**Six-axis inspection robot arm with a 3D scanner**

**Who needs it**
- A young company builds measuring cells for suppliers of car-body parts. The robot carries a three-camera blue-light scanner round each part.
- Two customers are waiting, and the first arms must be measuring in their halls within six months.
- After that, 60 arms a year.

**What it must do**
- Carry 50 kg at the tool flange, measuring head included.
- Reach at least 1.8 m from the base's vertical axis to the wrist centre.
- Turn at 150°/s or more in the three main axes and 200°/s in the wrist.
- Return to a position within ±0.1 mm.
- Turn through at least 200° at the base with the head fitted. Customers also use the bare arm with other tools; it then needs a whole turn.
- Measure a field of at least 450 x 450 mm from 700 mm away or more, clear of the part's clamps.
- Bring the head's supply and data out to the tool, with room for customers' own lines: a bundle 60 mm across in all.

**Where it works**
- Factory hall, up to 45 °C, with dust and splashes: IP 54 for motors and gears.
- Everything that stands on the floor, cable supports included, fits within 1.6 x 1.8 m.
- At most 900 kg complete, for the customers' one-tonne lifting gear.

**What it connects to**
- Concrete floor.
- Tool flange to ISO 9409-1-100-6-M8.
- A separate cabinet with a six-axis servo amplifier on 480 V three-phase. It also supplies 24 V.

**Service**
- A fitter can change any motor on site without taking the arm off its base.

The designer's answer:

**1. Full stretch sets the drives**

The worst load is the arm held level. I take estimated masses: head 20 kg, 30 kg more at the flange, wrist 30 kg, forearm 25 kg.
- Elbow: 9.81 x (20 x 1.37 + 30 x 1.19 + 30 x 1.02 + 25 x 0.6) = about 1,070 N m.
- Shoulder: 205 kg from the elbow outward, 100 of it the elbow with its drives and hose gear, adds 9.81 x 205 x 0.87 = 1,750 N m, and the lower arm about 320. That makes 3,140 N m.

The links are 870 and 1,016 mm long. With the shoulder 150 ahead of the base axis and the forearm 170 above the elbow, the wrist centre reaches 150 + 870 + √(170² + 1,016²) = 2,050 mm.

**2. One-sided lower arm**

A fork would give shoulder and elbow a second bearing each. The shoulder reducer's own bearing suffices: the forearm lies in the turret's middle plane, only 67 mm beside the shoulder's. Weight tilts that one by 205 x 9.81 x 0.067 = 135 N m, and axis 1 adds at most its peak of 4,900 when it starts or stops; 7,050 is allowed. The elbow's and forearm's bearings are allowed only 2,450 and 2,000, which that peak may exceed when the lower arm is upright; a lower limit for axis 1 there must be worked out before release. A single hollow box with 10 mm walls also takes the harness inside. It is ductile iron, because its end stops are struck hard. Drive and weight alone press with (7,750 + 3,140) N m / 0.24 m = 45 kN. At 175°/s the stretched arm also brings about ½ x 460 kg m² x (3.05 rad/s)² = 2.1 kJ and the rotor of motor 2 about ½ x 0.0095 kg m² x (415 rad/s)² = 0.8 kJ, and stopping both within a 16 mm buffer takes over 180 kN on top of those 45. Two inner ribs carry the stop blocks' roots to the side walls. Before release, buffers with a longer stroke must be worked out for this blow and tested together with blocks and ribs; they may cost axis 2 a few degrees.

**3. Wrist motors at the elbow**

Motors for axes 5 and 6 in the wrist itself would save two long shafts. But 2 x 4.45 kg at 1.02 m adds 89 N m to the elbow, which has only about 110 in hand. So all three wrist motors sit at the elbow, behind its gearbox, and drive three concentric wheels. One turns the forearm; the others turn two shafts, one inside the other, that end in mitre gears. Axis 6 is reduced 81 to 1 only at the flange, so its small mitres carry just 4 x 55/53 = 4.2 N m.

**4. Reducers and motors**

A planetary reducer with 3 arc minutes of play would let the wrist wander 1.8 mm at 2.05 m. I buy cycloidal reducers with their own main bearings. Where a spur stage comes first, the reducer divides its play.

| Axis | Needed, N m | Rated / peak, N m | Speed |
|---|---|---|---|
| 1 | no weight to hold | 1,960 / 4,900 | 175°/s |
| 2 | 3,140 | 3,470 / 7,750 | 175°/s |
| 3 | 1,070 | 1,176 / 2,460 | 175°/s |
| 4 | 120 for the load, up to 66 for the hose's spring (140 N x 0.47 m) | 340 / 680 | 250°/s |
| 5 | 120 for the load, up to 66 for the hose's spring | 320 / 640 | 250°/s |
| 6 | 59 from the hose's spring (140 N x 0.42 m), plus the load's offset | 210 / 420 | 355°/s |

Axes 1 and 2 are geared 136 to 1, so 175°/s asks 3,967 rpm of a 4,000 rpm motor.

**5. A whole turn needs a stop that gives way**

A fixed stop loses its own width: the turret's dog is 34 wide and a stop's nose 16, which costs about 12° at 236 mm radius. Instead the dog pushes a lever aside, 38° either way, and stops only when the lever meets its bracket.

**6. Two ways for the cables**

The motor harness runs inside, through hollow reducers on axes 1 and 3, with their motors beside them. It is tied to five cast bars, so each length that twists or bends is held at both ends. At the base, ±180° falls on about 365 mm, or ±490° per metre. Common robot cable is rated for ±180 to ±360° per metre, so the twisted length must grow to at least 500 mm, or a cable maker must approve this twist.

The tool's lines can't follow, because the two shafts fill the middle of axis 4. They run outside in a conduit of 68 bore and 80 outside. Its three end clips open to 60 mm, since an opening of 22 would pass the head's own lines and little more. In each clip a split rubber bush closes round those lines; customers who add their own fit a wider bush or leave it out. A spring return unit on the elbow gives and takes 350 mm as the wrist moves.

**7. A loop that leans**

A rolling loop of this conduit should bend no tighter than three diameters, so its runs lie at least 480 apart. Laid flat round the cage, the outer run would stand at 532 + 480 mm radius and the guides would be over 2 m wide. So the loop stands up. Its lower run lies in a track on the floor and its upper run in a cage on the turret, 392 higher. The track is set 200 behind the base axis, which leans the loop and brings its runs to 499 apart.

**8. Optics apart from their shell**

Three cameras and the projector stand on one 12 mm aluminium frame, doweled and screwed to a post. The shells join the post's foot separately, so a knock on them doesn't pass through the frame. The side lenses are 312 apart and aim at a point 780 ahead. Each 16 mm lens sees about 11.3/16 x 795 = 560 mm. Cameras and projector give off up to 55 W, so each pod has a filtered fan.

**Making 60 a year**
- *Sand casting, then milling:* iron for base, turret, lower arm and wrist; aluminium A356 for elbow, forearm, covers and scanner shells. Patterns are quick to make and sixty a year pays for no mould. It asks for even walls and raised faces to mill. The forearm is a 127 mm tube with an 8 mm wall; in iron it would weigh 2.6 times as much.
- *Turning and hobbing:* gears in 16MnCr5, case-hardened. Splines need a groove behind them for the hob.
- *Laser-cut plate:* covers, brackets and the optical frame.
- *Rolled tube and bent flat bar, welded:* hose guides.
- *Nylon powder printing:* rear caps and diffusers.
- *Plasma-cut plate:* a platform of 25 mm, which gives the M20 anchor screws 22 mm of thread. At 45 mm it would add 116 kg and break the mass limit.
- *Bought:* motors, reducers, bearings, seals, mitre gears, cameras, lenses, conduit, clamps and return unit.

**Assembly and service**
1. Fit the first reducer, its gear and the cable tube into the turret from below; add the base and set both on the platform.
2. Fit motor 1, the shoulder reducer, motor 2 and the lower arm.
3. Build the elbow on the bench and bolt it on.
4. Draw in the harness and tie it while the covers are off; then fit the duct's lid and the elbow's hood.
5. Slide on the shafts, forearm and wrist; shims set the mitres' backlash.
6. Close the remaining covers, then mount head, guides and hoses.
7. Zero each axis with a gauge in its two 4 mm holes.

For service, the turret's cover lifts off motors 1 and 2. At the elbow the side cover comes off motor 3, then the hood slides back off the other three. The arm must be propped before a motor that holds its weight is removed. A prop that holds lower arm, forearm and tool, against the loads in the table above, must be designed before release and delivered with each arm.

**Check against the brief**
- First arms in six months: to be tested with suppliers.
- 60 a year: met; no piece needs a die or a permanent mould.
- 50 kg with the head: to be tested. The sums leave about 9% at axes 2 and 3, on estimated masses. With 50 kg on top of the head, they would need about 3,540 and 1,300 N m, both over their ratings.
- Reach: met, 2,050 mm.
- Speed: to be tested. The gearing allows 175°/s and at least 250°/s, one axis at a time, but lifting 3,140 N m at 175°/s takes 9.6 kW, nearly twice the rating of motor 2. Even the 150°/s asked for takes 8.2 kW: the motor's torque curve must show that it can give this for a whole lift, or it must be larger. Combined wrist moves are slower, since the shafts turn with the axes they pass through.
- ±0.1 mm: to be tested.
- Base turn with head: 240° (-150° to +90°), held by software; to be tested. The loop's own weight may flatten it to 190–240 mm radius, and it needs 240. If it does, the cage must carry more of the upper run.
- Whole turn, bare: not shown yet. The stops allow ±180°, but the harness's twist is still open.
- Field: about 520 mm square shared by the cameras, from 780 mm; to be tested.
- 60 mm bundle: met. The conduit has a 68 bore and its end clips open to 60 mm; a full bundle goes through without their bushes.
- Floor space: met, 1.39 x 1.57 m.
- Mass: about 790 kg; met on estimates.
- IP 54 and 45 °C: to be tested. O-rings, lip seals and sealant close motors and gears. The head is vented and has no such rating.
- Tool flange: met. The long dowel for the head's adapter would stand in the way of other tools, so it is pressed into the adapter's spool and comes off with it.
- Floor and cabinet: to be tested. The platform has four 22 mm anchor holes, the base one plug for power and one for signals. The anchors' pull in the concrete is still to be calculated.
- Motor change on site: missed. A motor that holds weight can't be taken off safely until the arm has its prop; access to all six is to be tested.

Known weak spots: the conduit bends to 1.9 diameters at the wrist and beside the lower arm. It swings there and doesn't roll, but I treat it as a wearing part. Its life there must be tested, and both bends widened if it is short. The long strap to the right hose clamp may ring at about 12 Hz and needs a brace. Safe end stops for axis 2 are missed so far: the model still has the 16 mm buffers. The stops of axes 1 and 3 have none at all, and need the same sum for their blow. The model has no prop for the arm either.

design.py (build123d, millimetres) builds the pieces and their assembly, and ends with product, the parts list, where each made piece names the folder of its shop programs. Its other words: bodies: what moves as one, the first standing still; joins: how the copies of a body hold; joints: a tree, each at 0 in the pose drawn; stops: copies that meet at the end of a range; couples: gears, screws, belts and cables; followers: pushed along until they touch; springs: their two ends; cables: drawn only; order: each copy with the way it comes from, and how far; show: about six seconds of the product at work; stands: false if it is held, hung or bolted down; mounted: what a wall, door or bench holds; pushed: stays until it is moved on; yearly: how many are made in a year; spec: the ratings, loads, sizes and flows of such a product; drives: what moves each axis; tools: tool points with their payload; tolerances: datums, sizes and fits that matter, by piece. Part 1 of 6:

FILE: design.py
"""Six-axis inspection arm with a three-camera blue-light scanner and its dress pack."""

import math
from functools import cache
from typing import NamedTuple

from build123d import *


# ---------------------------------------------------------------- axes and pose
PLATFORM_T = 25
SHOULDER_AHEAD, SHOULDER_HEIGHT = 150, 565
ARM_LENGTH, ELBOW_OFFSET, FOREARM_LENGTH, FLANGE_DISTANCE = 870, 170, 1016, 175
LEAN, BEND, TWIST = 64, 80, -13  # lower arm back, wrist up, head turned
NOSE = 182  # from axis 3 to the face that carries reducer 4
NOSE_TO_WRIST = FOREARM_LENGTH - NOSE
HEAD_AHEAD, HEAD_HEIGHT, HEAD_DIP = 62, 412, 6.5  # the line between the side lenses, from the wrist centre

FLAT, SIDE, FRONT = Plane.XY, Plane.YZ, Plane.XZ  # normals: up, to the left, forward
REAR = Plane(origin=(0, 0, 0), x_dir=(1, 0, 0), z_dir=(0, 1, 0))
AXIS_2 = SIDE.shift_origin((0, -SHOULDER_AHEAD, SHOULDER_HEIGHT))  # in the turret
AXIS_3 = SIDE.shift_origin((0, 0, ARM_LENGTH))  # in the lower arm
AXIS_4 = Plane(origin=(0, -NOSE, ELBOW_OFFSET), x_dir=(1, 0, 0), z_dir=(0, -1, 0))  # in the elbow

ROBOT = Pos(0, 0, PLATFORM_T)
ARM = ROBOT * Pos(AXIS_2.origin) * Rot(-LEAN, 0, 0)
ELBOW = ARM * Pos(AXIS_3.origin) * Rot(LEAN, 0, 0)
FOREARM = ELBOW * AXIS_4.location
WRIST = ELBOW * Pos(0, -FOREARM_LENGTH, ELBOW_OFFSET)
HAND = WRIST * Rot(90 - BEND, 0, 0)
FLANGE = HAND * Rot(0, 0, TWIST)
HEAD_ON_FLANGE = Pos(0, -HEAD_AHEAD, HEAD_HEIGHT) * Rot(HEAD_DIP, 0, 0)
HEAD = FLANGE * HEAD_ON_FLANGE

# ---------------------------------------------------------------- standard sizes
PITCH = {3: 0.5, 4: 0.7, 5: 0.8, 6: 1, 8: 1.25, 10: 1.5, 12: 1.75, 16: 2, 20: 2.5}
TAP_DRILL = {3: 2.5, 4: 3.3, 5: 4.2, 6: 5, 8: 6.8, 10: 8.5, 12: 10.2, 16: 14, 20: 17.5}
CLEARANCE = {3: 3.6, 4: 4.5, 5: 5.5, 6: 6.6, 8: 9, 10: 11, 12: 13.5, 16: 17.5, 20: 22}
COUNTERBORE = {3: 6.5, 4: 8, 5: 10, 6: 11, 8: 15, 10: 18, 12: 20, 16: 26, 20: 36}
CAP_HEAD = {3: (5.5, 2.5), 4: (7, 3), 5: (8.5, 4), 6: (10, 5), 8: (13, 6), 10: (16, 8), 12: (18, 10), 16: (24, 14), 20: (30, 17)}  # ISO 4762: head, key
KEYS = {3: (3, 1.8, 1.4), 4: (4, 2.5, 1.8), 5: (5, 3, 2.3), 6: (6, 3.5, 2.8), 8: (7, 4, 3.3)}  # DIN 6885-1 by width: height, depth in shaft, depth in hub
LOW_KEYS = {8: (5, 3.1, 2)}  # DIN 6885-3, for thin walls
GREASE_PORT = (10, 1, 10)  # M10 x 1: diameter, pitch, depth of the thread
DRILL_POINT = 118
UNDER_REAMER = {"ream": 2, "ream in jig": 0.5}  # how much deeper the drill goes
THINNING = 0.02
SPLINE_PLAY = 0.01  # by which a sleeve's gaps are wider than the nominal tooth
PRESS = 0.02  # interference of a press fit
TIGHT = 0.01  # and of the one ring of a ball bearing that is pressed; its other ring slides in its seat
RUN_OUT = {0.5: 7, 0.8: 8}  # by module: the groove behind a spline, for the hob
SLIP = 0.04  # play of a spigot
EDGE_BREAK, RIM_BREAK = 2, 0.5  # chamfers where a hand meets the platform or a casting's cut face, and a sheet too long for the tumbler
CENTRE = ((0, 0),)
FOOT = (Align.CENTER, Align.CENTER, Align.MIN)
CUT = Mode.SUBTRACT


def polar(r, angle):
    return r * math.cos(math.radians(angle)), r * math.sin(math.radians(angle))


def ring(d, count, start=0, centre=(0, 0)):
    """Points evenly spaced on a circle."""
    return tuple((centre[0] + x, centre[1] + y) for x, y in (polar(d / 2, start + 360 * k / count) for k in range(count)))


def corners(w, h, centre=(0, 0)):
    return tuple((centre[0] + x * w / 2, centre[1] + y * h / 2) for x, y in ((1, 1), (-1, 1), (-1, -1), (1, -1)))


def octagon(w, h, cut, centre=(0, 0)):
    half = [(w / 2, h / 2 - cut), (w / 2 - cut, h / 2), (cut - w / 2, h / 2), (-w / 2, h / 2 - cut)]
    return tuple((centre[0] + s * x, centre[1] + s * y) for s in (1, -1) for x, y in half)


def placed(location, plane=FLAT):
    """A plane, as it lies after a move."""
    return Plane(location * plane.location)


def lead_in(d):
    return 1 if d > 100 else 0.5


class Cut(NamedTuple):
    """A machined feature. It starts at height z over the plane, on a surface that looks along the normal (way 1) or against it (-1).
    kind: face (d wide), seat (a bore that fits; inner: the opening in its floor), pocket (a bore with play), slot (between two spots),
    drill, through, sink, ream, ream in jig (to the drill's cone), tap, tap through, port (drilled into a gear room and tapped for a plug)."""
    kind: str
    on: Plane
    z: float
    way: int
    d: float
    depth: float = 0
    at: tuple = CENTRE
    inner: float = 0


def mouths(frame, *patterns):
    """The places of holes or screws, each with its z looking out."""
    return [frame * one.on.location * Pos(x, y, one.z) * Rot(0 if one.way > 0 else 180, 0, 0) for one in patterns for x, y in one.at]


def port(on, r, angle, z, depth):
    """A grease port that looks away from the plane's normal, at radius r."""
    return Cut("port", placed(on.location * Rot(0, 0, angle), SIDE), r, 1, GREASE_PORT[0], depth, ((0, z),))


class Screws(NamedTuple):
    """A pattern of cap screws: heads bear at height z over the plane, on its side way, and clamp grip."""
    size: float
    length: float
    on: Plane
    z: float
    way: int
    at: tuple
    grip: float
    sunk: float = 0

    def places(self, frame):
        return mouths(frame, self)

    def holes(self, on=None):
        on, top = on or self.on, self.z + self.way * self.sunk
        sinks = [Cut("sink", on, top, self.way, COUNTERBORE[self.size], self.sunk, self.at)] if self.sunk else []
        return [*sinks, Cut("through", on, top, self.way, CLEARANCE[self.size], self.sunk + self.grip, self.at)]

    def taps(self, on=None, through=0):
        depth = through or math.ceil(self.length - self.grip + 1.5 * PITCH[self.size])
        return [Cut("tap through" if through else "tap", on or self.on, self.z - self.way * self.grip, self.way, self.size, depth, self.at)]

    def pilots(self, on=None):
        """Holes in plastic for screws that cut their own thread."""
        return [Cut("sink", on or self.on, self.z - self.way * self.grip, self.way, round(0.8 * self.size, 1), self.length - self.grip + 2, self.at)]


class Pins(NamedTuple):
    """Dowels that stand half in each of two pieces, whose joint face lies at height z over the plane."""
    d: float
    length: float
    on: Plane
    z: float
    at: tuple

    def places(self, frame):
        return [frame * self.on.location * Pos(x, y, self.z - self.length / 2) for x, y in self.at]

    def heads(self, frame, way):
        """As diamond pins, with their heads along way and their relieved sides toward the plane's origin."""
        return [frame * self.on.location * Pos(x, y, self.z) * Rot(0, 0, math.degrees(math.atan2(y, x))) * Rot(0 if way > 0 else 180, 0, 0) for x, y in self.at]

    def holes(self, way, on=None, kind="ream"):
        """Blind, in the piece whose joint face looks along way."""
        return [Cut(kind, on or self.on, self.z, way, self.d, self.length / 2 + 1, self.at)]

    def through(self, z, way, depth, on=None):
        return [Cut("ream through", on or self.on, z, way, self.d, depth, self.at)]


LARGE_DOWEL, SMALL_DOWEL, OPTICS_DOWEL = (10, 24), (6, 16), (4, 12)  # beside each spigot one diamond pin clocks the joint
DIAMOND_PLAY = 0.08  # with lands a fifth of its diameter wide, such a pin forgives 0.2 toward the spigot
INDEX_ANGLES, INDEX_HOLE = {1: 174, 2: 160, 3: 30, 4: 270, 5: 270, 6: 180}, (4, 6)


def index(axis, on, r, z, turn=0):
    """One of the two mastering holes of an axis. Both take the pins of one gauge when the lower arm is upright, the forearm level and the wrist straight"""
    return Cut("ream in jig", placed(on.location * Rot(0, 0, INDEX_ANGLES[axis] + turn), SIDE), r, 1, *INDEX_HOLE, ((0, z),))


class Round(NamedTuple):
    """A turned shape: steps (diameter, from, to) along z, outside and inside, and the chamfer on its corners."""
    outside: tuple
    inside: tuple = ()
    edge: float = 0.5

    def section(self):
        low, high = self.outside[0][1], self.outside[-1][2]
        hollow = list(self.inside) or [(0, low, high)]
        hollow = [(0, low, hollow[0][1])] * (hollow[0][1] > low) + hollow + [(0, hollow[-1][2], high)] * (hollow[-1][2] < high)
        sharp = [(d / 2, z) for d, a, b in self.outside for z in (a, b)] + [(d / 2, z) for d, a, b in reversed(hollow) for z in (b, a)]
        points = []
        for before, here, after in zip(sharp[-1:] + sharp, sharp, sharp[1:] + sharp[:1]):
            back, on = Vector(before) - Vector(here), Vector(after) - Vector(here)
            if here[0] > 0 and on.cross(back).Z > 0 and min(back.length, on.length) > 2.2 * self.edge:
                points += [tuple(Vector(here) + v.normalized() * self.edge)[:2] for v in (back, on)]
            else:
                points.append(here)
        return points


class Key(NamedTuple):
    """A parallel key on the +x side of a shaft of diameter d, its middle at z."""
    width: float
    length: float
    d: float
    z: float
    low: bool = False

    def sizes(self):
        return (LOW_KEYS if self.low else KEYS)[self.width]

    def floor(self):
        return self.d / 2 - self.sizes()[1]

    def hub(self):
        return self.d / 2 + self.sizes()[2]

    def place(self, frame):
        return frame * Plane(origin=(self.floor(), 0, self.z), x_dir=(0, 0, 1), z_dir=(1, 0, 0)).location


class Teeth(NamedTuple):
    module: float
    count: int
    low: float
    high: float

    def tip(self):
        return self.module * (self.count + 2)

    def minor(self):
        """The bore of a sleeve that fits these teeth as a spline."""
        return self.module * (self.count - 2)

    def run_out(self):
        return math.floor(2 * self.module * (self.count - 2.5) - 0.1) / 2, self.low - RUN_OUT[self.module], self.low


# ---------------------------------------------------------------- features, added to the part that is being built
def outline(points, r=0, inset=0):
    """A sketch of a polygon with round corners."""
    with BuildSketch() as sketch:
        Polygon(*points, align=None)
        if inset:
            offset(amount=-inset, kind=Kind.INTERSECTION)
        if r:
            fillet(sketch.vertices(), r)
    return sketch.sketch


def prism(on, points, z0, z1, r=0, inset=0, mode=Mode.ADD):
    extrude(on.offset(z0) * outline(points, r, inset), z1 - z0, dir=on.z_dir, mode=mode)


def drum(on, d, z0, z1, at=CENTRE, mode=Mode.ADD):
    with Locations(*[on.location * Pos(x, y, min(z0, z1)) for x, y in at]):
        Cylinder(d / 2, abs(z1 - z0), align=FOOT, mode=mode)


def block(xs, ys, zs, r=0, mode=Mode.ADD):
    prism(FLAT, corners(xs[1] - xs[0], ys[1] - ys[0], (sum(xs) / 2, sum(ys) / 2)), *zs, r, mode=mode)


def spun(points, on=FLAT, mode=Mode.ADD):
    """Revolves a section of (radius, height) about the plane's normal."""
    revolve(on.location * Plane.XZ.location * outline(points), Axis(on.origin, on.z_dir), mode=mode)


@cache
def hole_shape(kind, d, depth):
    point = math.tan(math.radians(90 - DRILL_POINT / 2))
    section = [(0, 0), (d / 2, 0), (d / 2, -depth), (0, -depth)]
    if kind == "drill":
        section[-1] = (0, -depth - point * d / 2)
    if kind in ("tap", *UNDER_REAMER):
        core, deep = (TAP_DRILL[d] / 2, depth + math.ceil(3 * PITCH[d])) if kind == "tap" else (d / 2 - 0.1, depth + UNDER_REAMER[kind])
        section[-1:] = [(core, -depth), (core, -deep), (0, -deep - point * core)]
    if kind == "port":
        core, threaded = (d - GREASE_PORT[1]) / 2, GREASE_PORT[2]
        section[2:] = [(d / 2, -threaded), (core, -threaded), (core, -depth), (0, -depth - point * core)]
    if kind == "seat":
        section[1:2] = [(d / 2 + lead_in(d), 0), (d / 2, -lead_in(d))]
    with BuildPart() as hole:
        spun(section)
    return hole.part


def machine(cuts):
    """Takes the seats and holes out of the part."""
    for cut in cuts:
        if cut.kind == "slot":
            start, end = (cut.on.from_local_coords((*spot, cut.z)) for spot in cut.at)
            with BuildSketch(Plane(origin=(start + end) / 2, x_dir=end - start, z_dir=cut.on.z_dir)) as slot:
                SlotCenterToCenter((end - start).length, cut.d)
            extrude(slot.sketch, amount=-cut.way * cut.depth, mode=CUT)
        elif cut.kind != "face":
            shape = hole_shape(cut.kind, cut.d, cut.depth)
            with Locations(*mouths(Location(), cut)):
                add(shape, mode=CUT)


def key_seat(key, mode=CUT):
    """The seat is P9: the key is driven in."""
    add(key.place(Location()) * make_key(key, PRESS * (mode == CUT)), mode=mode)


def hub_keyway(key, z0, z1):
    block((0, key.hub()), (-key.width / 2, key.width / 2), (z0, z1), mode=CUT)


def tooth_half_angle(module, count, r, thinning=THINNING):
    """Half the angle that an involute tooth of 20 degrees spans at radius r."""
    base = module * count / 2 * math.cos(math.radians(20))
    involute = lambda a: math.tan(a) - a
    return (math.pi / 2 - thinning) / count + involute(math.radians(20)) - involute(math.acos(min(base / r, 1)))


def tooth_gaps(teeth):
    """Cuts the gaps of a spur gear; the first tooth stands on +x."""
    m, count = teeth.module, teeth.count
    root, tip = m * (count / 2 - 1.25), m * (count / 2 + 1.1)
    start = max(root, m * count / 2 * math.cos(math.radians(20)))
    flank = [polar(r, 180 / count - math.degrees(tooth_half_angle(m, count, r))) for r in (start, 0.6 * start + 0.4 * tip, tip)]
    foot = polar(root, math.degrees(math.atan2(flank[0][1], flank[0][0])))
    with BuildSketch() as gap:
        with BuildLine():
            ThreePointArc(*flank)
            Polyline(flank[-1], (tip + m, 0), (flank[-1][0], -flank[-1][1]))
            ThreePointArc(*[(x, -y) for x, y in flank])
            Polyline((flank[0][0], -flank[0][1]), *([(foot[0], -foot[1]), foot] if start > root else []), flank[0])
        make_face()
    one = Solid.extrude(gap.sketch.face().moved(Pos(0, 0, teeth.low)), (0, 0, teeth.high - teeth.low))
    with Locations(*[Rot(0, 0, (k + 0.5) * 360 / count) for k in range(count)]):
        add(one, mode=CUT)


def spline_outline(teeth):
    """The bore of a sleeve on an involute spline; the first gap lies on +x."""
    m, count = teeth.module, teeth.count
    flank = [(r, math.degrees(tooth_half_angle(m, count, r, -SPLINE_PLAY / m))) for r in (m * (count / 2 + k) for k in (-1, -0.3, 0.4, 1.2))]
    return [polar(r, 360 * k / count + side * half) for k in range(count) for side in (-1, 1) for r, half in flank[::-side]]


def mesh_angle(toward, wheel, pinion, turned=0):
    """How far a pinion that lies in the direction toward is turned, to mesh with a wheel that is turned so far."""
    return toward + (toward - turned) * wheel.count / pinion.count + 180 + 180 / pinion.count


def turned(shape, cuts=(), teeth=None, keys=(), keyway=None, groove=None, spline=None):
    """A piece that starts as a revolved section; groove: on its outside (diameter, from, to)."""
    with BuildPart() as piece:
        spun(shape.section())
        if groove or spline:
            d, low, high = groove or spline.run_out()
            spun([(d / 2, low), (d, low), (d, high), (d / 2, high)], mode=CUT)
        for row in filter(None, (teeth, spline)):
            tooth_gaps(row)
        machine(cuts)
        for key in keys:
            key_seat(key)
        if keyway:
            hub_keyway(keyway, *next(step[1:] for step in shape.inside if abs(step[0] - keyway.d) < 0.1))
    return piece.part


def plate(on, points, z0, z1, r=0, cuts=()):
    """A flat piece with holes."""
    with BuildPart() as piece:
        prism(on, points, z0, z1, r)
        machine(cuts)
    return piece.part


def broken_edge(blank, outward, size):
    """A plate with a chamfer round the face that looks outward."""
    with BuildPart() as piece:
        add(blank)
        chamfer(piece.faces().sort_by(Axis((0, 0, 0), outward))[-1].outer_wire().edges(), size)
    return piece.part


def threads(*cuts):
    """The tapped holes of a bought unit."""
    spot = lambda cut, x, y, z: [round(v, 3) for v in cut.on.from_local_coords((x, y, z))]
    return [{"male": False, "d": cut.d, "pitch": PITCH[cut.d], "from": spot(cut, x, y, cut.z), "to": spot(cut, x, y, cut.z - cut.way * cut.depth)}
            for cut in cuts if cut.kind.startswith("tap") for x, y in cut.at]


# ---------------------------------------------------------------- standard parts
@cache
def make_screw(size, length):
    head, key = CAP_HEAD[size]
    tip = size / 20
    with BuildPart() as screw:
        spun([(0, -length), (size / 2 - tip, -length), (size / 2, tip - length), (size / 2, 0), (head / 2, 0), (head / 2, 0.9 * size), (0.44 * head, size), (0, size)])
        prism(FLAT, ring(key / math.cos(math.radians(30)), 6), 0.45 * size, size, mode=CUT)
    return screw.part


@cache
def make_tapping_screw(size, length):
    with BuildPart() as screw:
        spun([(0, -length), (0.1 * size, -length), (size / 2, 0.8 * size - length), (size / 2, 0), (0.95 * size, 0), (0.95 * size, 0.48 * size), (0.62 * size, 0.83 * size), (0, 0.83 * size)])
        prism(FLAT, ring(size, 4), 0.4 * size, size, mode=CUT)
    return screw.part


@cache
def make_key(shape, narrower=0):
    with BuildPart() as key:
        with BuildSketch():
            SlotOverall(shape.length, shape.width - narrower)
        extrude(amount=shape.sizes()[0])
    return key.part


@cache
def make_ring(bore, outside, width, edge=0.3):
    """Washers, rings and dowels."""
    return turned(Round(((outside, 0, width),), ((bore, 0, width),) if bore else (), edge))


def raceway(bore, outside, width, play=0):
    """Where a bearing's rings part: the balls lie in the inner ring's groove."""
    land, floor = bore + 0.32 * (outside - bore) + 2 * play, bore + 0.22 * (outside - bore) + 2 * play
    return (land, 0, width / 4 + play), (floor, width / 4 + play, 0.75 * width - play), (land, 0.75 * width - play, width)


@cache
def make_inner_ring(bore, outside, width):
    return turned(Round(raceway(bore, outside, width), ((bore, 0, width),), 0.3))


@cache
def make_outer_ring(bore, outside, width):
    """With its balls and cage."""
    return turned(Round(((outside, 0, width),), raceway(bore, outside, width, 0.02), 0.3))


@cache
def make_needle_bearing(bore, outside, width):
    """The drawn cup, with its needles between the lips."""
    return turned(Round(((outside, 0, width),), ((bore + 0.6, 0, 1), (bore + SLIP, 1, width - 1), (bore + 0.6, width - 1, width)), 0.3))


def make_wave_washer(bore, outside, thickness, height):
    """Three waves, at its working height."""
    wave = (height - thickness) / 2
    rims = [Edge.make_spline([(*polar(d / 2, a), wave + polar(wave, 3 * a)[0]) for a in range(0, 360, 10)], periodic=True) for d in (bore, outside)]
    with BuildPart() as washer:
        extrude(Face.make_surface_from_curves(*rims), amount=thickness, dir=(0, 0, 1))
    return washer.part


def make_dowel(d, length):
    return make_ring(0, d, length, d / 10)


@cache
def make_diamond_pin(d, length):
    """Its round shank lies under z = 0; its head bears on two lands, at +y and -y."""
    land, waist = d / 10, 0.35 * d
    with BuildPart() as pin:
        add(turned(Round(((d + PRESS, -length / 2, 0), (d - DIAMOND_PLAY, 0, length / 2)), edge=d / 10)))
        for side in (-1, 1):
            prism(FLAT, [(side * x, side * y) for x, y in ((land, -d / 2), (d, -d / 2), (d, d / 2), (land, d / 2), (waist, 0))], 0, length / 2, mode=CUT)
    return pin.part


@cache
def make_circlip(bore, outside):
    with BuildPart() as circlip:
        add(make_ring(bore, outside, 1, 0.1))
        block((0, outside), (-bore / 8, bore / 8), (0, 1), mode=CUT)
    return circlip.part


@cache
def make_lip_seal(bore, outside, width):
    """DIN 3760 A; its rubber case is 0.2 larger than the seat."""
    r, wide = bore / 2, outside / 2 + 0.1
    with BuildPart() as seal:
        spun([(r, 0.3 * width), (r + 1.5, 0.1 * width), (r + 2, 0.7 * width), (wide - 1.5, 0.7 * width), (wide - 1.5, 0), (wide, 0), (wide, width), (r + 1, width)])
    return seal.part


@cache
def make_o_ring(bore, cord):
    with BuildPart() as o_ring:
        Torus((bore + cord) / 2, cord / 2)
    return o_ring.part


@cache
def make_eye_bolt():
    """DIN 580 M16."""
    with BuildPart() as bolt:
        spun([(0, -27), (6.8, -27), (8, -25.8), (8, 0), (17.5, 0), (17.5, 5.5), (4, 12), (0, 12)])
        with Locations(Location((0, 0, 30.5), (90, 0, 0))):
            Torus(24.5, 7)
    return bolt.part


@cache
def make_blanking_plug():
    """M10, with a collar."""
    with BuildPart() as plug:
        spun([(0, -8), (4.5, -8), (5, -7.5), (5, 0), (7, 0), (7, 3), (0, 3)])
        prism(FLAT, ring(5.8, 6), -1, 3, mode=CUT)
    return plug.part


@cache
def make_grease_plug():
    """DIN 906: it seals in its thread and sits flush."""
    with BuildPart() as plug:
        add(turned(Round(((GREASE_PORT[0], -8, 0),))))
        prism(FLAT, ring(5.8, 6), -4, 0, mode=CUT)
    return plug.part


# The harness is tied to cast bars; in their planes z runs along the bundle and the bar lies toward -y
TIE_BAR_D, TIE_W, TIE_T = 12, 7.6, 1.6
TRUNK_R, BASE_TRUNK_R, TURRET_TRUNK_R = 16, 26, 24


def tie_bar(on, r, wall, posts=(-14, 14)):
    """A bar beside a bundle of radius r, on posts that reach to a wall."""
    middle = -r - TIE_BAR_D / 2
    drum(on, TIE_BAR_D, -20, 20, ((0, middle),))
    for z in posts:
        prism(on, corners(TIE_BAR_D - 2, wall + middle, (0, (middle - wall) / 2)), z - 5, z + 5)


@cache
def make_cable_tie(r):
    """Drawn tight round a bundle and its bar."""
    bar, half = (0, -r - TIE_BAR_D / 2), TIE_W / 2
    lean = math.degrees(math.asin((r - TIE_BAR_D / 2) / -bar[1]))
    with BuildPart() as tie:
        block((-3.8, 8), (r, r + 7.6), (-6, 6))
        for grow, mode in ((TIE_T, Mode.ADD), (0, CUT)):
            (x, y), (u, v) = polar(r + grow, -lean), polar(TIE_BAR_D / 2 + grow, -lean)
            with BuildSketch() as loop:
                with BuildLine():
                    ThreePointArc((x, y), (0, r + grow), (-x, y))
                    Line((-x, y), (-u, bar[1] + v))
                    ThreePointArc((-u, bar[1] + v), (0, bar[1] - TIE_BAR_D / 2 - grow), (u, bar[1] + v))
                    Line((u, bar[1] + v), (x, y))
                make_face()
            extrude(loop.sketch, half, both=True, mode=mode)
    return tie.part


# ---------------------------------------------------------------- servo motors (bought)
class Plug(NamedTuple):
    """A circular plug; an angled one turns at its knee."""
    thread: float
    nut: float
    body: float
    length: float
    knee: float
    reach: float
    pitch: float = 1


M12, M17, M40 = Plug(12, 15, 11, 30, 16, 24), Plug(17, 20, 14, 30, 15, 26), Plug(40, 46, 34, 70, 38, 52, 1.5)


class Motor(NamedTuple):
    side: float
    length: float
    flange: float
    pilot: float
    circle: float
    screw: float
    shoulder: float
    key: Key
    shaft_end: float
    end_screw: float
    cap: float
    plugs: tuple = (M17, M12)  # power and brake; encoder
    brake: tuple = (0, 0)  # width and length of its case, if that is narrower than the motor


MAIN_MOTOR = Motor(160, 230, 14, 110, 190, 10, 23, Key(8, 25, 28, 40), 56.5, 12, 28, (M40, M12), (124, 52))
ELBOW_MOTOR = Motor(130, 160, 12, 110, 145, 8, 7, Key(6, 20, 22, 21), 33.5, 10, 28)
WRIST_MOTOR = Motor(90, 135, 8, 70, 100, 6, 10, Key(5, 16, 14, 22), 32.5, 6, 26)
PILOT_LENGTH, PILOT_SEAT = 4, 5
END_WASHER = {6: (6.4, 18, 1.6), 10: (10.5, 30, 2.5), 12: (13, 37, 3)}  # ISO 7093
END_SCREW_LENGTH = {6: 16, 10: 20, 12: 25}
SOCKET_LENGTH = 8
FACE_CORD, FACE_GROOVE = 2.5, (3.3, 1.9)  # O-ring in the motor's flange: cord; groove width and depth


def motor_screws(motor, on, z, way, *centres):
    length = {10: 30, 8: 25, 6: 20}[motor.screw]
    return Screws(motor.screw, length, on, z + way * motor.flange, way, sum((ring(motor.circle, 4, 45, c) for c in centres), ()), motor.flange)


def motor_ring(motor):
    return motor.pilot + 5, FACE_CORD


def end_screw(motor):
    washer = END_WASHER[motor.end_screw][2]
    return Screws(motor.end_screw, END_SCREW_LENGTH[motor.end_screw], FLAT, motor.shaft_end + 0.5 + washer, 1, CENTRE, washer + 0.5)


def rotor_shape(motor, play=0):
    """Brake disc, magnet core and shaft."""
    journal, back = motor.key.d + 8 + play, -motor.length
    return [(journal, back + 8 - play, back + 18 - play), (0.6 * motor.side + play, back + 18 - play, back + 26 + play), (journal, back + 26 + play, back + 44 - play),
            (0.62 * motor.side + play, back + 44 - play, -24 + play), (journal, -24 + play, motor.shoulder)]


def motor_sockets(motor):
    """Power and encoder sockets, each with its z looking inward: on the rear face beside the cap, but the large one on the brake's side."""
    width, length = motor.brake
    if width:
        return [Pos(width / 2, 0, length / 2 - motor.length) * Rot(0, -90, 0), Pos(0, 0.42 * width, -motor.length)]
    return [Pos(x * 0.22 * motor.side, 0.37 * motor.side, -motor.length) for x in (-1, 1)]


@cache
def make_motor_stator(motor):
    groove, (brake, brake_length) = motor_ring(motor)[0] + FACE_CORD, motor.brake
    with BuildPart() as case:
        prism(FLAT, corners(motor.side, motor.side), -motor.flange, 0, r=0.08 * motor.side)
        prism(FLAT, octagon(motor.side, motor.side, motor.side - 0.707 * (motor.circle - 2.4 * motor.screw)), brake_length - motor.length, -motor.flange, r=2)
        if brake:
            prism(FLAT, octagon(brake, brake, 0.22 * brake), -motor.length, brake_length - motor.length, r=2)
        drum(FLAT, motor.pilot - SLIP, 0, PILOT_LENGTH)
        for plug, socket in zip(motor.plugs, motor_sockets(motor)):
            drum(placed(socket), plug.thread, -SOCKET_LENGTH, 0)
        spun(corners(*FACE_GROOVE, (groove / 2, -FACE_GROOVE[1] / 2)), mode=CUT)
        spun(Round(rotor_shape(motor, 0.1), edge=0.01).section(), mode=CUT)
        machine(motor_screws(motor, FLAT, 0, -1, (0, 0)).holes())
    return case.part


@cache
def make_motor_rotor(motor):
    with BuildPart() as rotor:
        spun(Round([*rotor_shape(motor), (motor.key.d, motor.shoulder, motor.shaft_end)]).section())
        key_seat(motor.key, Mode.ADD)
        machine(end_screw(motor).taps())
    return rotor.part


@cache
def make_motor_encoder(motor):
    with BuildPart() as cap:
        prism(FLAT, octagon(0.52 * motor.side, 0.52 * motor.side, 0.14 * motor.side), -motor.length - motor.cap, -motor.length, r=2)
        chamfer(cap.faces().sort_by(Axis.Z)[0].edges(), 1.5)
    return cap.part


@cache
def make_motor_plug(size, angled):
    end = size.knee + size.body / 2 + 1 if angled else size.length
    with BuildPart() as plug:
        spun(Round(((size.body, -end, -12), (size.nut, -12, 0)), ((size.thread, -SOCKET_LENGTH, 0),)).section())
        if angled:
            drum(SIDE, size.body - 1, 0, size.reach, ((0, -size.knee),))
    return plug.part


def pinion_shape(motor, teeth, hub):
    """Keyed on the motor's shaft against its shoulder; the end screw lies in a recess."""
    floor = motor.shaft_end + 0.5
    return Round(((hub, motor.shoulder, teeth.low), (teeth.tip(), teeth.low, teeth.high)),
                 ((motor.key.d, motor.shoulder, floor), (END_WASHER[motor.end_screw][1] + 1, floor, teeth.high)))


# ---------------------------------------------------------------- cycloidal reducers (bought): case, carrier and input, along their axis
RUN = 0.1  # between the parts of a unit
MAIN_BEARINGS = {1: (180, 222), 2: (44, 90), 3: (84, 120), 4: (6, 18), 5: (-104, -96), 6: (118, 128)}  # along each axis
SPIGOT_CORD = 2.5


def spigot_groove(d, low, high):
    """For an O-ring, in the middle of a spigot."""
    return d - 4, (low + high) / 2 - 1.7, (low + high) / 2 + 1.7


def spigot(d, low, high):
    """A centring spigot with its groove."""
    groove = spigot_groove(d, low, high)
    return (d - SLIP, low, groove[1]), groove, (d - SLIP, groove[2], high)


def main_bearing(d, low, high, band, play=0):
    """A reducer's carrier, or with play its case's bore; the band is the pair of angular ball bearings that holds the one in the other."""
    return (d, low, band[0] - play), (d + 8, band[0] - play, band[1] + play), (d, band[1] + play, high)


def spigot_ring(d):
    return d - 4, SPIGOT_CORD


# ================================================================ platform and base
PLATFORM_OUTLINE = octagon(860, 900, 130, (0, 20))
BASE_WIDTH, BASE_LENGTH, BASE_BACK, FOOT_T = 535, 550, 12, 30
BASE_TOP, BASE_DECK, BASE_WALL = 160, 125, 13
BASE_CONE = (262, 192)  # radius at the foot and at the top
ANCHORS = corners(456, 456)
ANCHOR_SCREWS = Screws(20, 50, FLAT, FOOT_T - 2, 1, ANCHORS, FOOT_T - 2, 2)
BASE_PINS = Pins(*LARGE_DOWEL, FLAT, 0, ring(595, 2, 45))  # the second lies in a slot
FLOOR_HOLES = Cut("through", FLAT, 0, 1, 22, PLATFORM_T, corners(600, 700, (0, 10)))
EYE_SPOTS, EYE_SEAT, EYE_THREAD = tuple((x, y) for x in (-240, 240) for y in (-125, 150)), 112, (16, 27)
BOX_HALF, BOX_REAR, BOX_TOP = 150, 335, 176
PANEL_T, PANEL_MIDDLE = 4, -98  # on the plane REAR, whose y points down
PANEL_OUTLINE = corners(2 * BOX_HALF - 8, 146, (0, PANEL_MIDDLE))
PANEL_SCREWS = Screws(6, 16, REAR, BOX_REAR + PANEL_T, 1, corners(274, 128, (0, PANEL_MIDDLE)) + ((0, PANEL_MIDDLE - 64), (0, PANEL_MIDDLE + 64)), PANEL_T)
PLUG_SPOTS, PLUG_LENGTHS = ((-55, PANEL_MIDDLE - 28), (-55, PANEL_MIDDLE + 28)), (120, 93)  # power, size 24 B; signals, size 16 B
PLUG_WIDTH, PLUG_FLANGE_T = 43, 5
LATCH_SPAN, LATCH_Z = 40, 36  # the hood's pegs, over which the levers close
LATCH_PEGS = ((-LATCH_SPAN / 2, -LATCH_Z), (LATCH_SPAN / 2, -LATCH_Z))
PLUG_HOLES = [(length + 10, 32) for length in PLUG_LENGTHS]
PLUG_SCREWS = Screws(4, 10, REAR, BOX_REAR + PANEL_T + PLUG_FLANGE_T, 1, sum((corners(*holes, spot) for holes, spot in zip(PLUG_HOLES, PLUG_SPOTS)), ()), PLUG_FLANGE_T)
BATTERY_SPOT, BATTERY_BOX, BATTERY_HOLES = (72, PANEL_MIDDLE), (78, 78, 68), (96, 60)
BATTERY_SCREWS = Screws(4, 10, REAR, BOX_REAR + PANEL_T + 5, 1, corners(*BATTERY_HOLES, BATTERY_SPOT), 5)
LID_SCREW = Screws(4, 12, FLAT, BATTERY_BOX[2], 1, CENTRE, 3.5)
CELL_D, CELL_LENGTH = 34, 61.5
FUSE_SCREW = Screws(3, 8, REAR, BOX_REAR - 4.5, -1, ((84, -122),), 4.5)  # inside the plate
BOX_FRONT = 240  # the inner face of the connector box
EARTH_BOSS = BOX_FRONT + 4  # kept free of paint
EARTH_SCREW = Screws(6, 12, REAR, EARTH_BOSS + 1, 1, ((40, -136),), 1)
LUG_BARREL, LUG_NECK = 5.6, 13
BASE_TIE = placed(Pos(0, 130, 62), REAR)
INDEX_R = 215  # of the mastering holes in the base's boss and the turret's flange
# The turret's dog pushes the stop lever aside, so that axis 1 has its whole turn
STOP_PAD, STOP_T, STOP_PIVOT = 186, 20, (25, 298)
STOP_HUB, STOP_NOSE, STOP_REACH, STOP_SWING = 21, 8, 78, 38
STOP_TAPER = math.degrees(math.asin((STOP_HUB - STOP_NOSE) / STOP_REACH))
STOP_BRACKET = corners(136, 72, (STOP_PIVOT[0], 297))
STOP_BUSH = Round(((25, STOP_PAD, STOP_PAD + STOP_T + 1.5), (36, STOP_PAD + STOP_T + 1.5, 216)), ((17, STOP_PAD, 216),))
PIVOT_SCREW = Screws(16, 50, FLAT, 216, 1, (STOP_PIVOT,), 216 - STOP_PAD)
STOP_SCREWS = Screws(10, 35, FLAT, STOP_PAD + STOP_T, 1, corners(108, 44, (STOP_PIVOT[0], 297)), STOP_T)

# Axis 1: hollow reducer, 34 to 1
TURRET_FACE, DECK, MOTOR_1_ANGLE = 235, 323, 160
CARRIER_1, CASE_1_SPIGOT = 240, 310
REDUCER_1_CASE = Round(((360, 166, TURRET_FACE), *spigot(CASE_1_SPIGOT, TURRET_FACE, 244)), main_bearing(CARRIER_1 + RUN, 166, 244, MAIN_BEARINGS[1], RUN))
REDUCER_1_CARRIER = Round(main_bearing(CARRIER_1 - SLIP, 154, 244, MAIN_BEARINGS[1]), ((62, 154, 205), (126, 205, 244)))
REDUCER_1_INPUT = Round(((126 - RUN, 205 + RUN, 252),), ((64, 205 + RUN, 246), (74, 246, 252)))
CARRIER_1_SCREWS = Screws(16, 55, FLAT, BASE_DECK + 2, -1, ring(200, 12, 15), 27, 2)
CASE_1_SCREWS = Screws(12, 70, FLAT, 185, -1, ring(336, 16, MOTOR_1_ANGLE)[1:], 50, 19)
CARRIER_1_PIN, CASE_1_PIN = Pins(*LARGE_DOWEL, FLAT, 154, ((75, 0),)), Pins(*LARGE_DOWEL, FLAT, TURRET_FACE, (polar(168, MOTOR_1_ANGLE + 191.25),))
GEAR_1_TEETH = Teeth(2.5, 96, 252, 277)
GEAR_1 = Round(((74 - SLIP, 247, 252), (GEAR_1_TEETH.tip(), 252, 277), (86, 277, 285), (80 + TIGHT, 285, 295)), ((64, 247, 295),))
GEAR_1_SCREWS = Screws(8, 30, FLAT, 268, 1, ring(104, 6), 16, 9)
BEARING_1, SEAL_1 = (80, 100, 10), (60, 80, 8)
TUBE_1_TOP = 312
TUBE_1 = Round(((100, 148, 154), (62 - SLIP, 154, 160), (60, 160, TUBE_1_TOP)), ((52, 148, TUBE_1_TOP),), 0.8)
TUBE_1_GROOVE = spigot_groove(62, 154, 160)
TUBE_1_SCREWS = Screws(6, 16, FLAT, 148, -1, ring(84, 4, 45), 6)
PINION_1_TEETH = Teeth(2.5, 24, 44, 73)
PINION_1 = pinion_shape(MAIN_MOTOR, PINION_1_TEETH, 46)
MOTOR_1_SPOT = polar(GEAR_1_TEETH.module * (GEAR_1_TEETH.count + PINION_1_TEETH.count) / 2, MOTOR_1_ANGLE)
MOTOR_1_SCREWS = motor_screws(MAIN_MOTOR, FLAT, DECK, 1, MOTOR_1_SPOT)

BASE_SEATS = [
    Cut("face", FLAT, 0, -1, 110, at=ANCHORS), Cut("face", FLAT, BASE_TOP, 1, 300), Cut("seat", FLAT, BASE_TOP, 1, CARRIER_1, 6, inner=116),
    Cut("face", FLAT, STOP_PAD, 1, 150, at=(STOP_PIVOT,)), Cut("sink", FLAT, EYE_SEAT + 2, 1, 37, 2, EYE_SPOTS), Cut("tap", FLAT, EYE_SEAT, 1, EYE_THREAD[0], EYE_THREAD[1] + 3, EYE_SPOTS),
    *CARRIER_1_PIN.holes(1), *BASE_PINS._replace(at=BASE_PINS.at[:1]).holes(-1), Cut("slot", FLAT, 0, -1, BASE_PINS.d + SLIP, 13, ring(3, 2, 45, BASE_PINS.at[1])),
    *CARRIER_1_SCREWS.holes(), *ANCHOR_SCREWS.holes()]
PANEL_SEAT = Cut("face", REAR, BOX_REAR, 1, 360, at=((0, PANEL_MIDDLE),))
BASE_HOLES = [*PANEL_SCREWS.taps(), *EARTH_SCREW.taps(), *PIVOT_SCREW.taps(), *STOP_SCREWS.taps(), index(1, FLAT, INDEX_R, 148)]
BASE_CUTS = [*BASE_SEATS, PANEL_SEAT, *BASE_HOLES]


def base_blank():
    low, high = BASE_CONE
    with BuildPart() as base:
        prism(FLAT, octagon(BASE_WIDTH, BASE_LENGTH, 18, (0, BASE_BACK - 6)), 4, FOOT_T, r=12)
        chamfer(base.faces().sort_by(Axis.Z)[-1].edges(), EDGE_BREAK)
        spun([(0, FOOT_T), (low, FOOT_T), (high, BASE_TOP - 12), (high - 10, BASE_TOP - 3), (0, BASE_TOP - 3)])
        prism(FRONT, octagon(2 * BOX_HALF, BOX_TOP - 18, 5, (0, BOX_TOP / 2 + 9)), -BOX_REAR, -222)
        chamfer(base.faces().sort_by(Axis.Y)[-1].edges(), EDGE_BREAK)
        block((-BOX_HALF + 4, BOX_HALF - 4), (100, 230), (FOOT_T, BASE_TOP - 6))
        for x, y in EYE_SPOTS:  # lifting bosses, on ribs
            prism(FLAT, corners(130, 46, (x - math.copysign(42, x), y)), FOOT_T - 2, EYE_SEAT + 2, r=21)
        prism(FLAT, STOP_BRACKET, BOX_TOP - 2, STOP_PAD, r=6)
        prism(placed(Rot(0, 0, INDEX_ANGLES[1])), corners(40, 43, (INDEX_R - 20, 0)), 100, BASE_TOP - 2, r=4)
        drum(FLAT, 290, BASE_DECK, BASE_TOP)
        drum(FLAT, 72, 0, 4, ANCHORS)
        spun([(0, 0), (low - 2 * BASE_WALL, 0), (low - 2 * BASE_WALL, 50), (high - 14, BASE_DECK - 6), (high - 22, BASE_DECK), (58, BASE_DECK), (58, BASE_TOP), (0, BASE_TOP)], mode=CUT)
        prism(FRONT, corners(250, 104, (0, -PANEL_MIDDLE)), -BOX_REAR, -BOX_FRONT, r=10, mode=CUT)
        prism(FRONT, corners(240, 76, (0, 84)), -BOX_FRONT - 5, -100, r=10, mode=CUT)
        drum(REAR, 16, BOX_FRONT, EARTH_BOSS, EARTH_SCREW.at)
        tie_bar(BASE_TIE, BASE_TRUNK_R, BASE_DECK + 2 - BASE_TIE.origin.Z)
    return base.part


def machined(blank, cuts):
    with BuildPart() as piece:
        add(blank)
        machine(cuts)
    return piece.part


def make_base():
    return machined(base_blank(), BASE_CUTS)


def make_stop_lever():
    """About its pivot, its nose toward -y."""
    hub, nose = polar(STOP_HUB, -STOP_TAPER), Vector(polar(STOP_NOSE, -STOP_TAPER)) - Vector(0, STOP_REACH)
    with BuildPart() as lever:
        with BuildSketch():
            with BuildLine():
                ThreePointArc(hub, (0, STOP_HUB), (-hub[0], hub[1]))
                Line((-hub[0], hub[1]), (-nose.X, nose.Y))
                ThreePointArc((-nose.X, nose.Y), (0, -STOP_REACH - STOP_NOSE), nose)
                Line(nose, hub)
            make_face()
            Circle(STOP_BUSH.outside[0][0] / 2 + 0.15, mode=CUT)
        extrude(amount=STOP_T)
    return lever.part


def make_stop_bracket():
    """Its two flanks are those of the lever, swung out."""
    hub = Vector(polar(STOP_HUB, STOP_SWING - STOP_TAPER))
    end = hub + Vector(polar(STOP_REACH, STOP_SWING - STOP_TAPER - 90))
    with BuildPart() as bracket:
        prism(FLAT, STOP_BRACKET, STOP_PAD, STOP_PAD + STOP_T, r=6)
        prism(placed(Pos(*STOP_PIVOT)), ((end.X, end.Y), (hub.X, hub.Y), (-hub.X, hub.Y), (-end.X, end.Y)), STOP_PAD, STOP_PAD + STOP_T, mode=CUT)
        drum(FLAT, 2 * STOP_HUB + 2, STOP_PAD, STOP_PAD + STOP_T, (STOP_PIVOT,), CUT)
        machine(STOP_SCREWS.holes())
    return bracket.part


def make_stop_bush():
    return turned(STOP_BUSH)


PANEL_CUTS = [*PANEL_SCREWS.holes(), *PLUG_SCREWS.taps(through=PANEL_T), *BATTERY_SCREWS.taps(through=PANEL_T), *FUSE_SCREW.taps(through=PANEL_T)]


def make_connector_plate():
    with BuildPart() as panel:
        prism(REAR, PANEL_OUTLINE, BOX_REAR, BOX_REAR + PANEL_T, r=6)
        for length, spot in zip(PLUG_LENGTHS, PLUG_SPOTS):
            prism(REAR, corners(length - 7, 35, spot), BOX_REAR, BOX_REAR + PANEL_T, r=3, mode=CUT)
        drum(REAR, 12, BOX_REAR, BOX_REAR + PANEL_T, (BATTERY_SPOT,), CUT)
        machine(PANEL_CUTS)
    return panel.part


def make_panel_socket(k):
    """Heavy-duty rectangular socket with its locking levers and insert."""
    length = PLUG_LENGTHS[k]
    with BuildPart() as socket:
        prism(FLAT, corners(length + 20, PLUG_WIDTH), 0, PLUG_FLANGE_T, r=4)
        prism(FLAT, corners(length, PLUG_WIDTH), PLUG_FLANGE_T, 28, r=4)
        prism(FLAT, corners(length - 8.5, 34), -16, 0, r=2)
        prism(FLAT, corners(60, 51), 14, 24, r=2)
        for x, y in corners(LATCH_SPAN, 47.4):
            prism(FLAT, corners(14, 3.6, (x, y)), 24, LATCH_Z + 7)
        drum(REAR, 6.1, -26, 26, LATCH_PEGS, CUT)
        prism(FLAT, corners(length - 8.5, 34), 20, 28, r=2, mode=CUT)
        drum(FLAT, 4.5, 0, PLUG_FLANGE_T, corners(*PLUG_HOLES[k]), CUT)
    return socket.part


def make_cable_plug(k):
    """The hood that mates with the socket, with its gland."""
    length = PLUG_LENGTHS[k]
    with BuildPart() as hood:
        prism(FLAT, corners(length - 8.7, 33.8), 20, 28, r=2)
        prism(FLAT, corners(length, PLUG_WIDTH), 28, 96, r=6)
        drum(REAR, 6, -25.5, 25.5, LATCH_PEGS)
        prism(FLAT, ring(40, 6), 96, 118)
        drum(FLAT, 30, 118, 130)
    return hood.part


def make_battery_box():
    wide, high, deep = BATTERY_BOX
    with BuildPart() as box:
        prism(FLAT, corners(110, 76), 0, 5, r=5)
        prism(FLAT, corners(wide, high), 0, deep - 3.5, r=12)
        drum(FLAT, CELL_D + 0.6, 3, deep, corners(CELL_D + 2, CELL_D + 2), CUT)
        drum(FLAT, 4.5, 0, 5, corners(*BATTERY_HOLES), CUT)
        machine(LID_SCREW.taps())
    return box.part


def make_battery_lid():
    wide, high, deep = BATTERY_BOX
    with BuildPart() as lid:
        prism(FLAT, corners(wide + 4, high + 4), deep - 12, deep, r=14)
        prism(FLAT, corners(wide, high), deep - 12, deep - 3.5, r=12, mode=CUT)
        machine(LID_SCREW.holes())
    return lid.part


@cache
def make_cell():
    return turned(Round(((CELL_D, 0, CELL_LENGTH - 1.5), (9.5, CELL_LENGTH - 1.5, CELL_LENGTH))))


def make_fuse_holder():
    """With its 5 x 20 fuse under a cap, and an ear for its screw."""
    with BuildPart() as holder:
        block((-34, 5), (-5.5, 5.5), (-FUSE_SCREW.grip, 0), r=1)
        block((-34, -6), (-5.5, 5.5), (0, 10), r=1)
        drum(FLAT, 3.2, -FUSE_SCREW.grip, 0, mode=CUT)
    return holder.part


def make_earth_terminal():
    barrel = ((0, LUG_BARREL / 2),)
    with BuildPart() as terminal:
        drum(FLAT, 12, 0, EARTH_SCREW.grip)
        block((0, LUG_NECK - 0.2), (-0.425 * LUG_BARREL, 0.425 * LUG_BARREL), (0, EARTH_SCREW.grip))
        drum(SIDE, LUG_BARREL, LUG_NECK - 0.8, LUG_NECK + 5.4, barrel)
        drum(SIDE, LUG_BARREL - 2, LUG_NECK - 0.8, LUG_NECK + 5.4, barrel, CUT)
        drum(FLAT, 6.4, 0, EARTH_SCREW.grip, mode=CUT)
    return terminal.part

def make_earth_sleeve():
    barrel = ((0, LUG_BARREL / 2),)
    with BuildPart() as sleeve:
        drum(SIDE, 6.7, LUG_NECK, LUG_NECK + 13.5, barrel)
        fillet(sleeve.edges().sort_by(Axis.X)[-1], 0.2)
        drum(SIDE, LUG_BARREL + 0.06, LUG_NECK, LUG_NECK + 13.5, barrel, CUT)
    return sleeve.part


REDUCER_1_CASE_CUTS = [*CASE_1_SCREWS.holes(), *CASE_1_PIN.holes(1)]
REDUCER_1_CARRIER_CUTS = [*CARRIER_1_SCREWS.taps(), *TUBE_1_SCREWS.taps(), *CARRIER_1_PIN.holes(-1)]


def make_turret_gear():
    return turned(GEAR_1, GEAR_1_SCREWS.holes(), GEAR_1_TEETH)


def make_turret_pinion():
    return turned(PINION_1, teeth=PINION_1_TEETH, keyway=MAIN_MOTOR.key)


def make_turret_cable_tube():
    return turned(TUBE_1, TUBE_1_SCREWS.holes(), groove=TUBE_1_GROOVE)


# ================================================================ turret
TURRET_FLANGE, FLANGE_TOP, DRUM_D = 430, 262, 304
RING_D, RING_BACK, RING_FACE, MOTOR_2_FACE = 364, -28, 12, -33
RING_TOP_PAD, MOTOR_PAD = 750, MAIN_MOTOR.side + 6
RING_BOSSES = Cut("tap", AXIS_2, RING_BACK - 8, -1, 10, 16, (polar(160, 67.5), polar(160, 112.5)))  # for a lifting bracket
TROUGH_WALL, COVER_WALL, RIM_WIDTH, RIM_T = 9, 5, 16, 10
# The facets of the motor room, each by three corners, anticlockwise from outside
FACETS = (
    ((0, 0, 662), (1, 0, 662), (0, 1, 662)),
    ((0, 20, 662), (1, 20, 662), (0, 256, 582)),
    ((-310, 0, 0), (-310, 0, 1), (-310, 1, 0)),
    ((-310, 5, 0), (-310, 5, 1), (-220, 254, 0)),
    ((0, 256, 0), (0, 256, 1), (1, 256, 0)),
    ((-285, -214, 0), (-40, -296, 0), (-285, -214, 1)),
    ((-310, -184, 0), (-285, -214, 0), (-310, -184, 1)),
    ((-40, -296, 455), (-175, -251, 450), (-255, -172, 320)),
    ((-310, 0, 386), (-310, 1, 386), (-266, 0, 328)),
    ((-284, -215, 520), (-304, -146, 378), (-205, -241, 455)),
    ((0, 256, 395), (1, 256, 395), (0, 205, 325)),
    ((0, 0, 311), (0, 1, 311), (1, 0, 311)),
    ((-14, 0, 0), (-14, 1, 0), (-14, 0, 1)))
SPLIT_SLOPE = 55  # the cover's joint face, from level
SPLIT = Plane(origin=(-268, 0, 337), x_dir=(0, -1, 0), z_dir=(-math.sin(math.radians(SPLIT_SLOPE)), 0, math.cos(math.radians(SPLIT_SLOPE))))
SPINE = ((-28, 55), (-52, 150), (300, 415))  # the room over the cable tube
PORT, PORT_D = (96, 368), 56
TURRET_TIE, TURRET_TIE_WALL = placed(Pos(0, 0, TUBE_1_TOP + 24) * Rot(0, 0, 45)), 57  # it ends the twist of axis 1 before any lead branches off; its bar stands in the room's corner
DUCT_SCREWS = Screws(6, 16, SIDE, SPINE[0][1] + 3 + 8, 1, tuple(corners(84, 70, PORT)[k] for k in (0, 2, 3)), 8)  # at the three corners that the duct leaves free
BUFFER = Plane(origin=(50, -240, 316), x_dir=(1, 0, 0), z_dir=(0, -1, 1))  # the face that the lower arm's block meets
BUFFER_D, BUFFER_T = 56, 16
REAR_BUFFER = Plane(origin=(26, 86, 456), x_dir=(1, 0, 0), z_dir=(0, 0, 1))
DOG_SIDES, DOG_TOP = (-42, -8), FLANGE_TOP + 8  # the dog's root runs up into the pedestal
DOG_BACK, DOG_SPREAD, DOG_GUSSET_T = 192, 24, 12  # under the flange a gusset spreads it to both sides, clear of the stop lever's nose
CAGE_ARM_ANGLES = (0, 45)
CAGE_SCREWS = Screws(8, 30, FLAT, FLANGE_TOP + 15, 1, tuple(polar(198, a + b) for a in CAGE_ARM_ANGLES for b in (-4.5, 4.5)), 15)
TURRET_PLUGS = Cut("tap", FLAT, FLANGE_TOP, 1, 10, 10, (polar(192, -45), polar(192, -26)))  # for an optional dog that narrows axis 1

# Axis 2: reducer of 136 to 1, its case on the turret
ARM_FACE, CARRIER_2, CASE_2_SPIGOT = 106, 244, 284
REDUCER_2_CASE = Round((*spigot(CASE_2_SPIGOT, 1, RING_FACE), (332, RING_FACE, 36), (284, 36, 100)), main_bearing(CARRIER_2 + RUN, 1, 100, MAIN_BEARINGS[2], RUN), 1)
REDUCER_2_CARRIER = Round(main_bearing(CARRIER_2 - SLIP, 1, ARM_FACE + 5, MAIN_BEARINGS[2]), ((46, 1, 80),))
REDUCER_2_INPUT = Round(((46 - RUN, MOTOR_2_FACE + MAIN_MOTOR.shoulder, 80 - RUN),), ((28, MOTOR_2_FACE + MAIN_MOTOR.shoulder, MOTOR_2_FACE + MAIN_MOTOR.shaft_end + 2.5),))
CASE_2_SCREWS = Screws(12, 45, AXIS_2, 36, 1, ring(308, 16, 11.25), 24)
CASE_2_PIN, CARRIER_2_PIN = Pins(*LARGE_DOWEL, AXIS_2, RING_FACE, ((154, 0),)), Pins(*LARGE_DOWEL, SIDE, ARM_FACE + 5, ((0, 105),))
CASE_2_TAPS = [*CASE_2_SCREWS._replace(at=CASE_2_SCREWS.at[:2] + CASE_2_SCREWS.at[6:]).taps(), *CASE_2_SCREWS._replace(at=CASE_2_SCREWS.at[2:6]).taps(through=RING_FACE - RING_BACK)]
MOTOR_2_SCREWS = motor_screws(MAIN_MOTOR, AXIS_2, MOTOR_2_FACE, -1, (0, 0))
# Each gear room has an inlet and an outlet for its grease
TURRET_PORTS = [port(placed(Pos(*MOTOR_1_SPOT)), 52, 180, 283, 15), port(FLAT, DRUM_D / 2, -18, 273, 26), port(AXIS_2, RING_TOP_PAD - SHOULDER_HEIGHT, 90, -8, 81), port(AXIS_2, RING_D / 2, -22.5, -8, 78)]


@cache
def motor_room(inset=0):
    """The faceted body that turret and cover share."""
    with BuildPart() as room:
        Box(1600, 1600, 1600)
        for a, b, c in FACETS:
            normal = (Vector(b) - Vector(a)).cross(Vector(c) - Vector(a))
            split(bisect_by=Plane(origin=a, z_dir=normal).offset(-inset), keep=Keep.BOTTOM)
    return room.part


@cache
def rim_points(out):
    """The outline of the motor room in the cover's joint face, grown by out."""
    joint = SPLIT.to_local_coords(motor_room().split(SPLIT, Keep.BOTTOM)).faces().sort_by(Axis.Z)[-1]
    with BuildSketch() as rim:
        add(joint)
        offset(amount=out, kind=Kind.INTERSECTION)
    return tuple(sorted(((v.X, v.Y) for v in rim.vertices()), key=lambda p: math.atan2(p[1] - 200, p[0])))


def cover_screws():
    """Evenly along the rim."""
    line = Wire.make_polygon(rim_points(RIM_WIDTH - 7))
    return Screws(6, 20, SPLIT, RIM_T, 1, tuple(tuple(line @ ((k + 0.5) / 16))[:2] for k in range(16)), RIM_T)


COVER_SCREWS = cover_screws()
CASE_1_CUTS = [
    Cut("face", FLAT, TURRET_FACE, -1, 380), Cut("seat", FLAT, TURRET_FACE, -1, CASE_1_SPIGOT, 12, inner=CASE_1_SPIGOT),  # it opens into the pinion's room
    Cut("seat", FLAT, 283, -1, BEARING_1[1], 12, inner=66), Cut("pocket", FLAT, 295, -1, 92, 2, inner=66), Cut("seat", FLAT, 297, -1, SEAL_1[1], 11, inner=66), *CASE_1_PIN.holes(-1)]
SHOULDER_CUTS = [
    Cut("face", AXIS_2, RING_FACE, 1, 350), Cut("seat", AXIS_2, RING_FACE, 1, CASE_2_SPIGOT, 12, inner=220), *CASE_2_TAPS, *CASE_2_PIN.holes(1),
    Cut("face", SIDE, SPINE[0][1] + 3, 1, 150, at=(PORT,))]
MOTOR_2_CUTS = [Cut("face", AXIS_2, MOTOR_2_FACE, -1, 210), Cut("seat", AXIS_2, MOTOR_2_FACE, -1, MAIN_MOTOR.pilot, PILOT_SEAT, inner=80), *MOTOR_2_SCREWS.taps()]
RIM_TAPS = [Cut("tap", SPLIT, 0, 1, COVER_SCREWS.size, RIM_T + more, spots) for more, spots in ((2, COVER_SCREWS.at[:1]), (4, COVER_SCREWS.at[1:]))]  # the first ends in the wall
DECK_CUTS = [Cut("face", FLAT, DECK, 1, 210, at=(MOTOR_1_SPOT,)), Cut("seat", FLAT, DECK, 1, MAIN_MOTOR.pilot, PILOT_SEAT, (MOTOR_1_SPOT,), 76)]
CAGE_TAPS = CAGE_SCREWS.taps(through=FLANGE_TOP - TURRET_FACE)
TURRET_HOLES = [*RIM_TAPS, *CASE_1_SCREWS.taps(), *MOTOR_1_SCREWS.taps(), *DUCT_SCREWS.taps(), TURRET_PLUGS, RING_BOSSES, *TURRET_PORTS,
                *[Cut("tap", buffer, -BUFFER_T, 1, 10, 20) for buffer in (BUFFER, REAR_BUFFER)], index(1, FLAT, INDEX_R, 248), index(2, AXIS_2, RING_D / 2, -8)]
TURRET_CUTS = [*CASE_1_CUTS, *SHOULDER_CUTS, *MOTOR_2_CUTS, *DECK_CUTS, *CAGE_TAPS, *TURRET_HOLES]
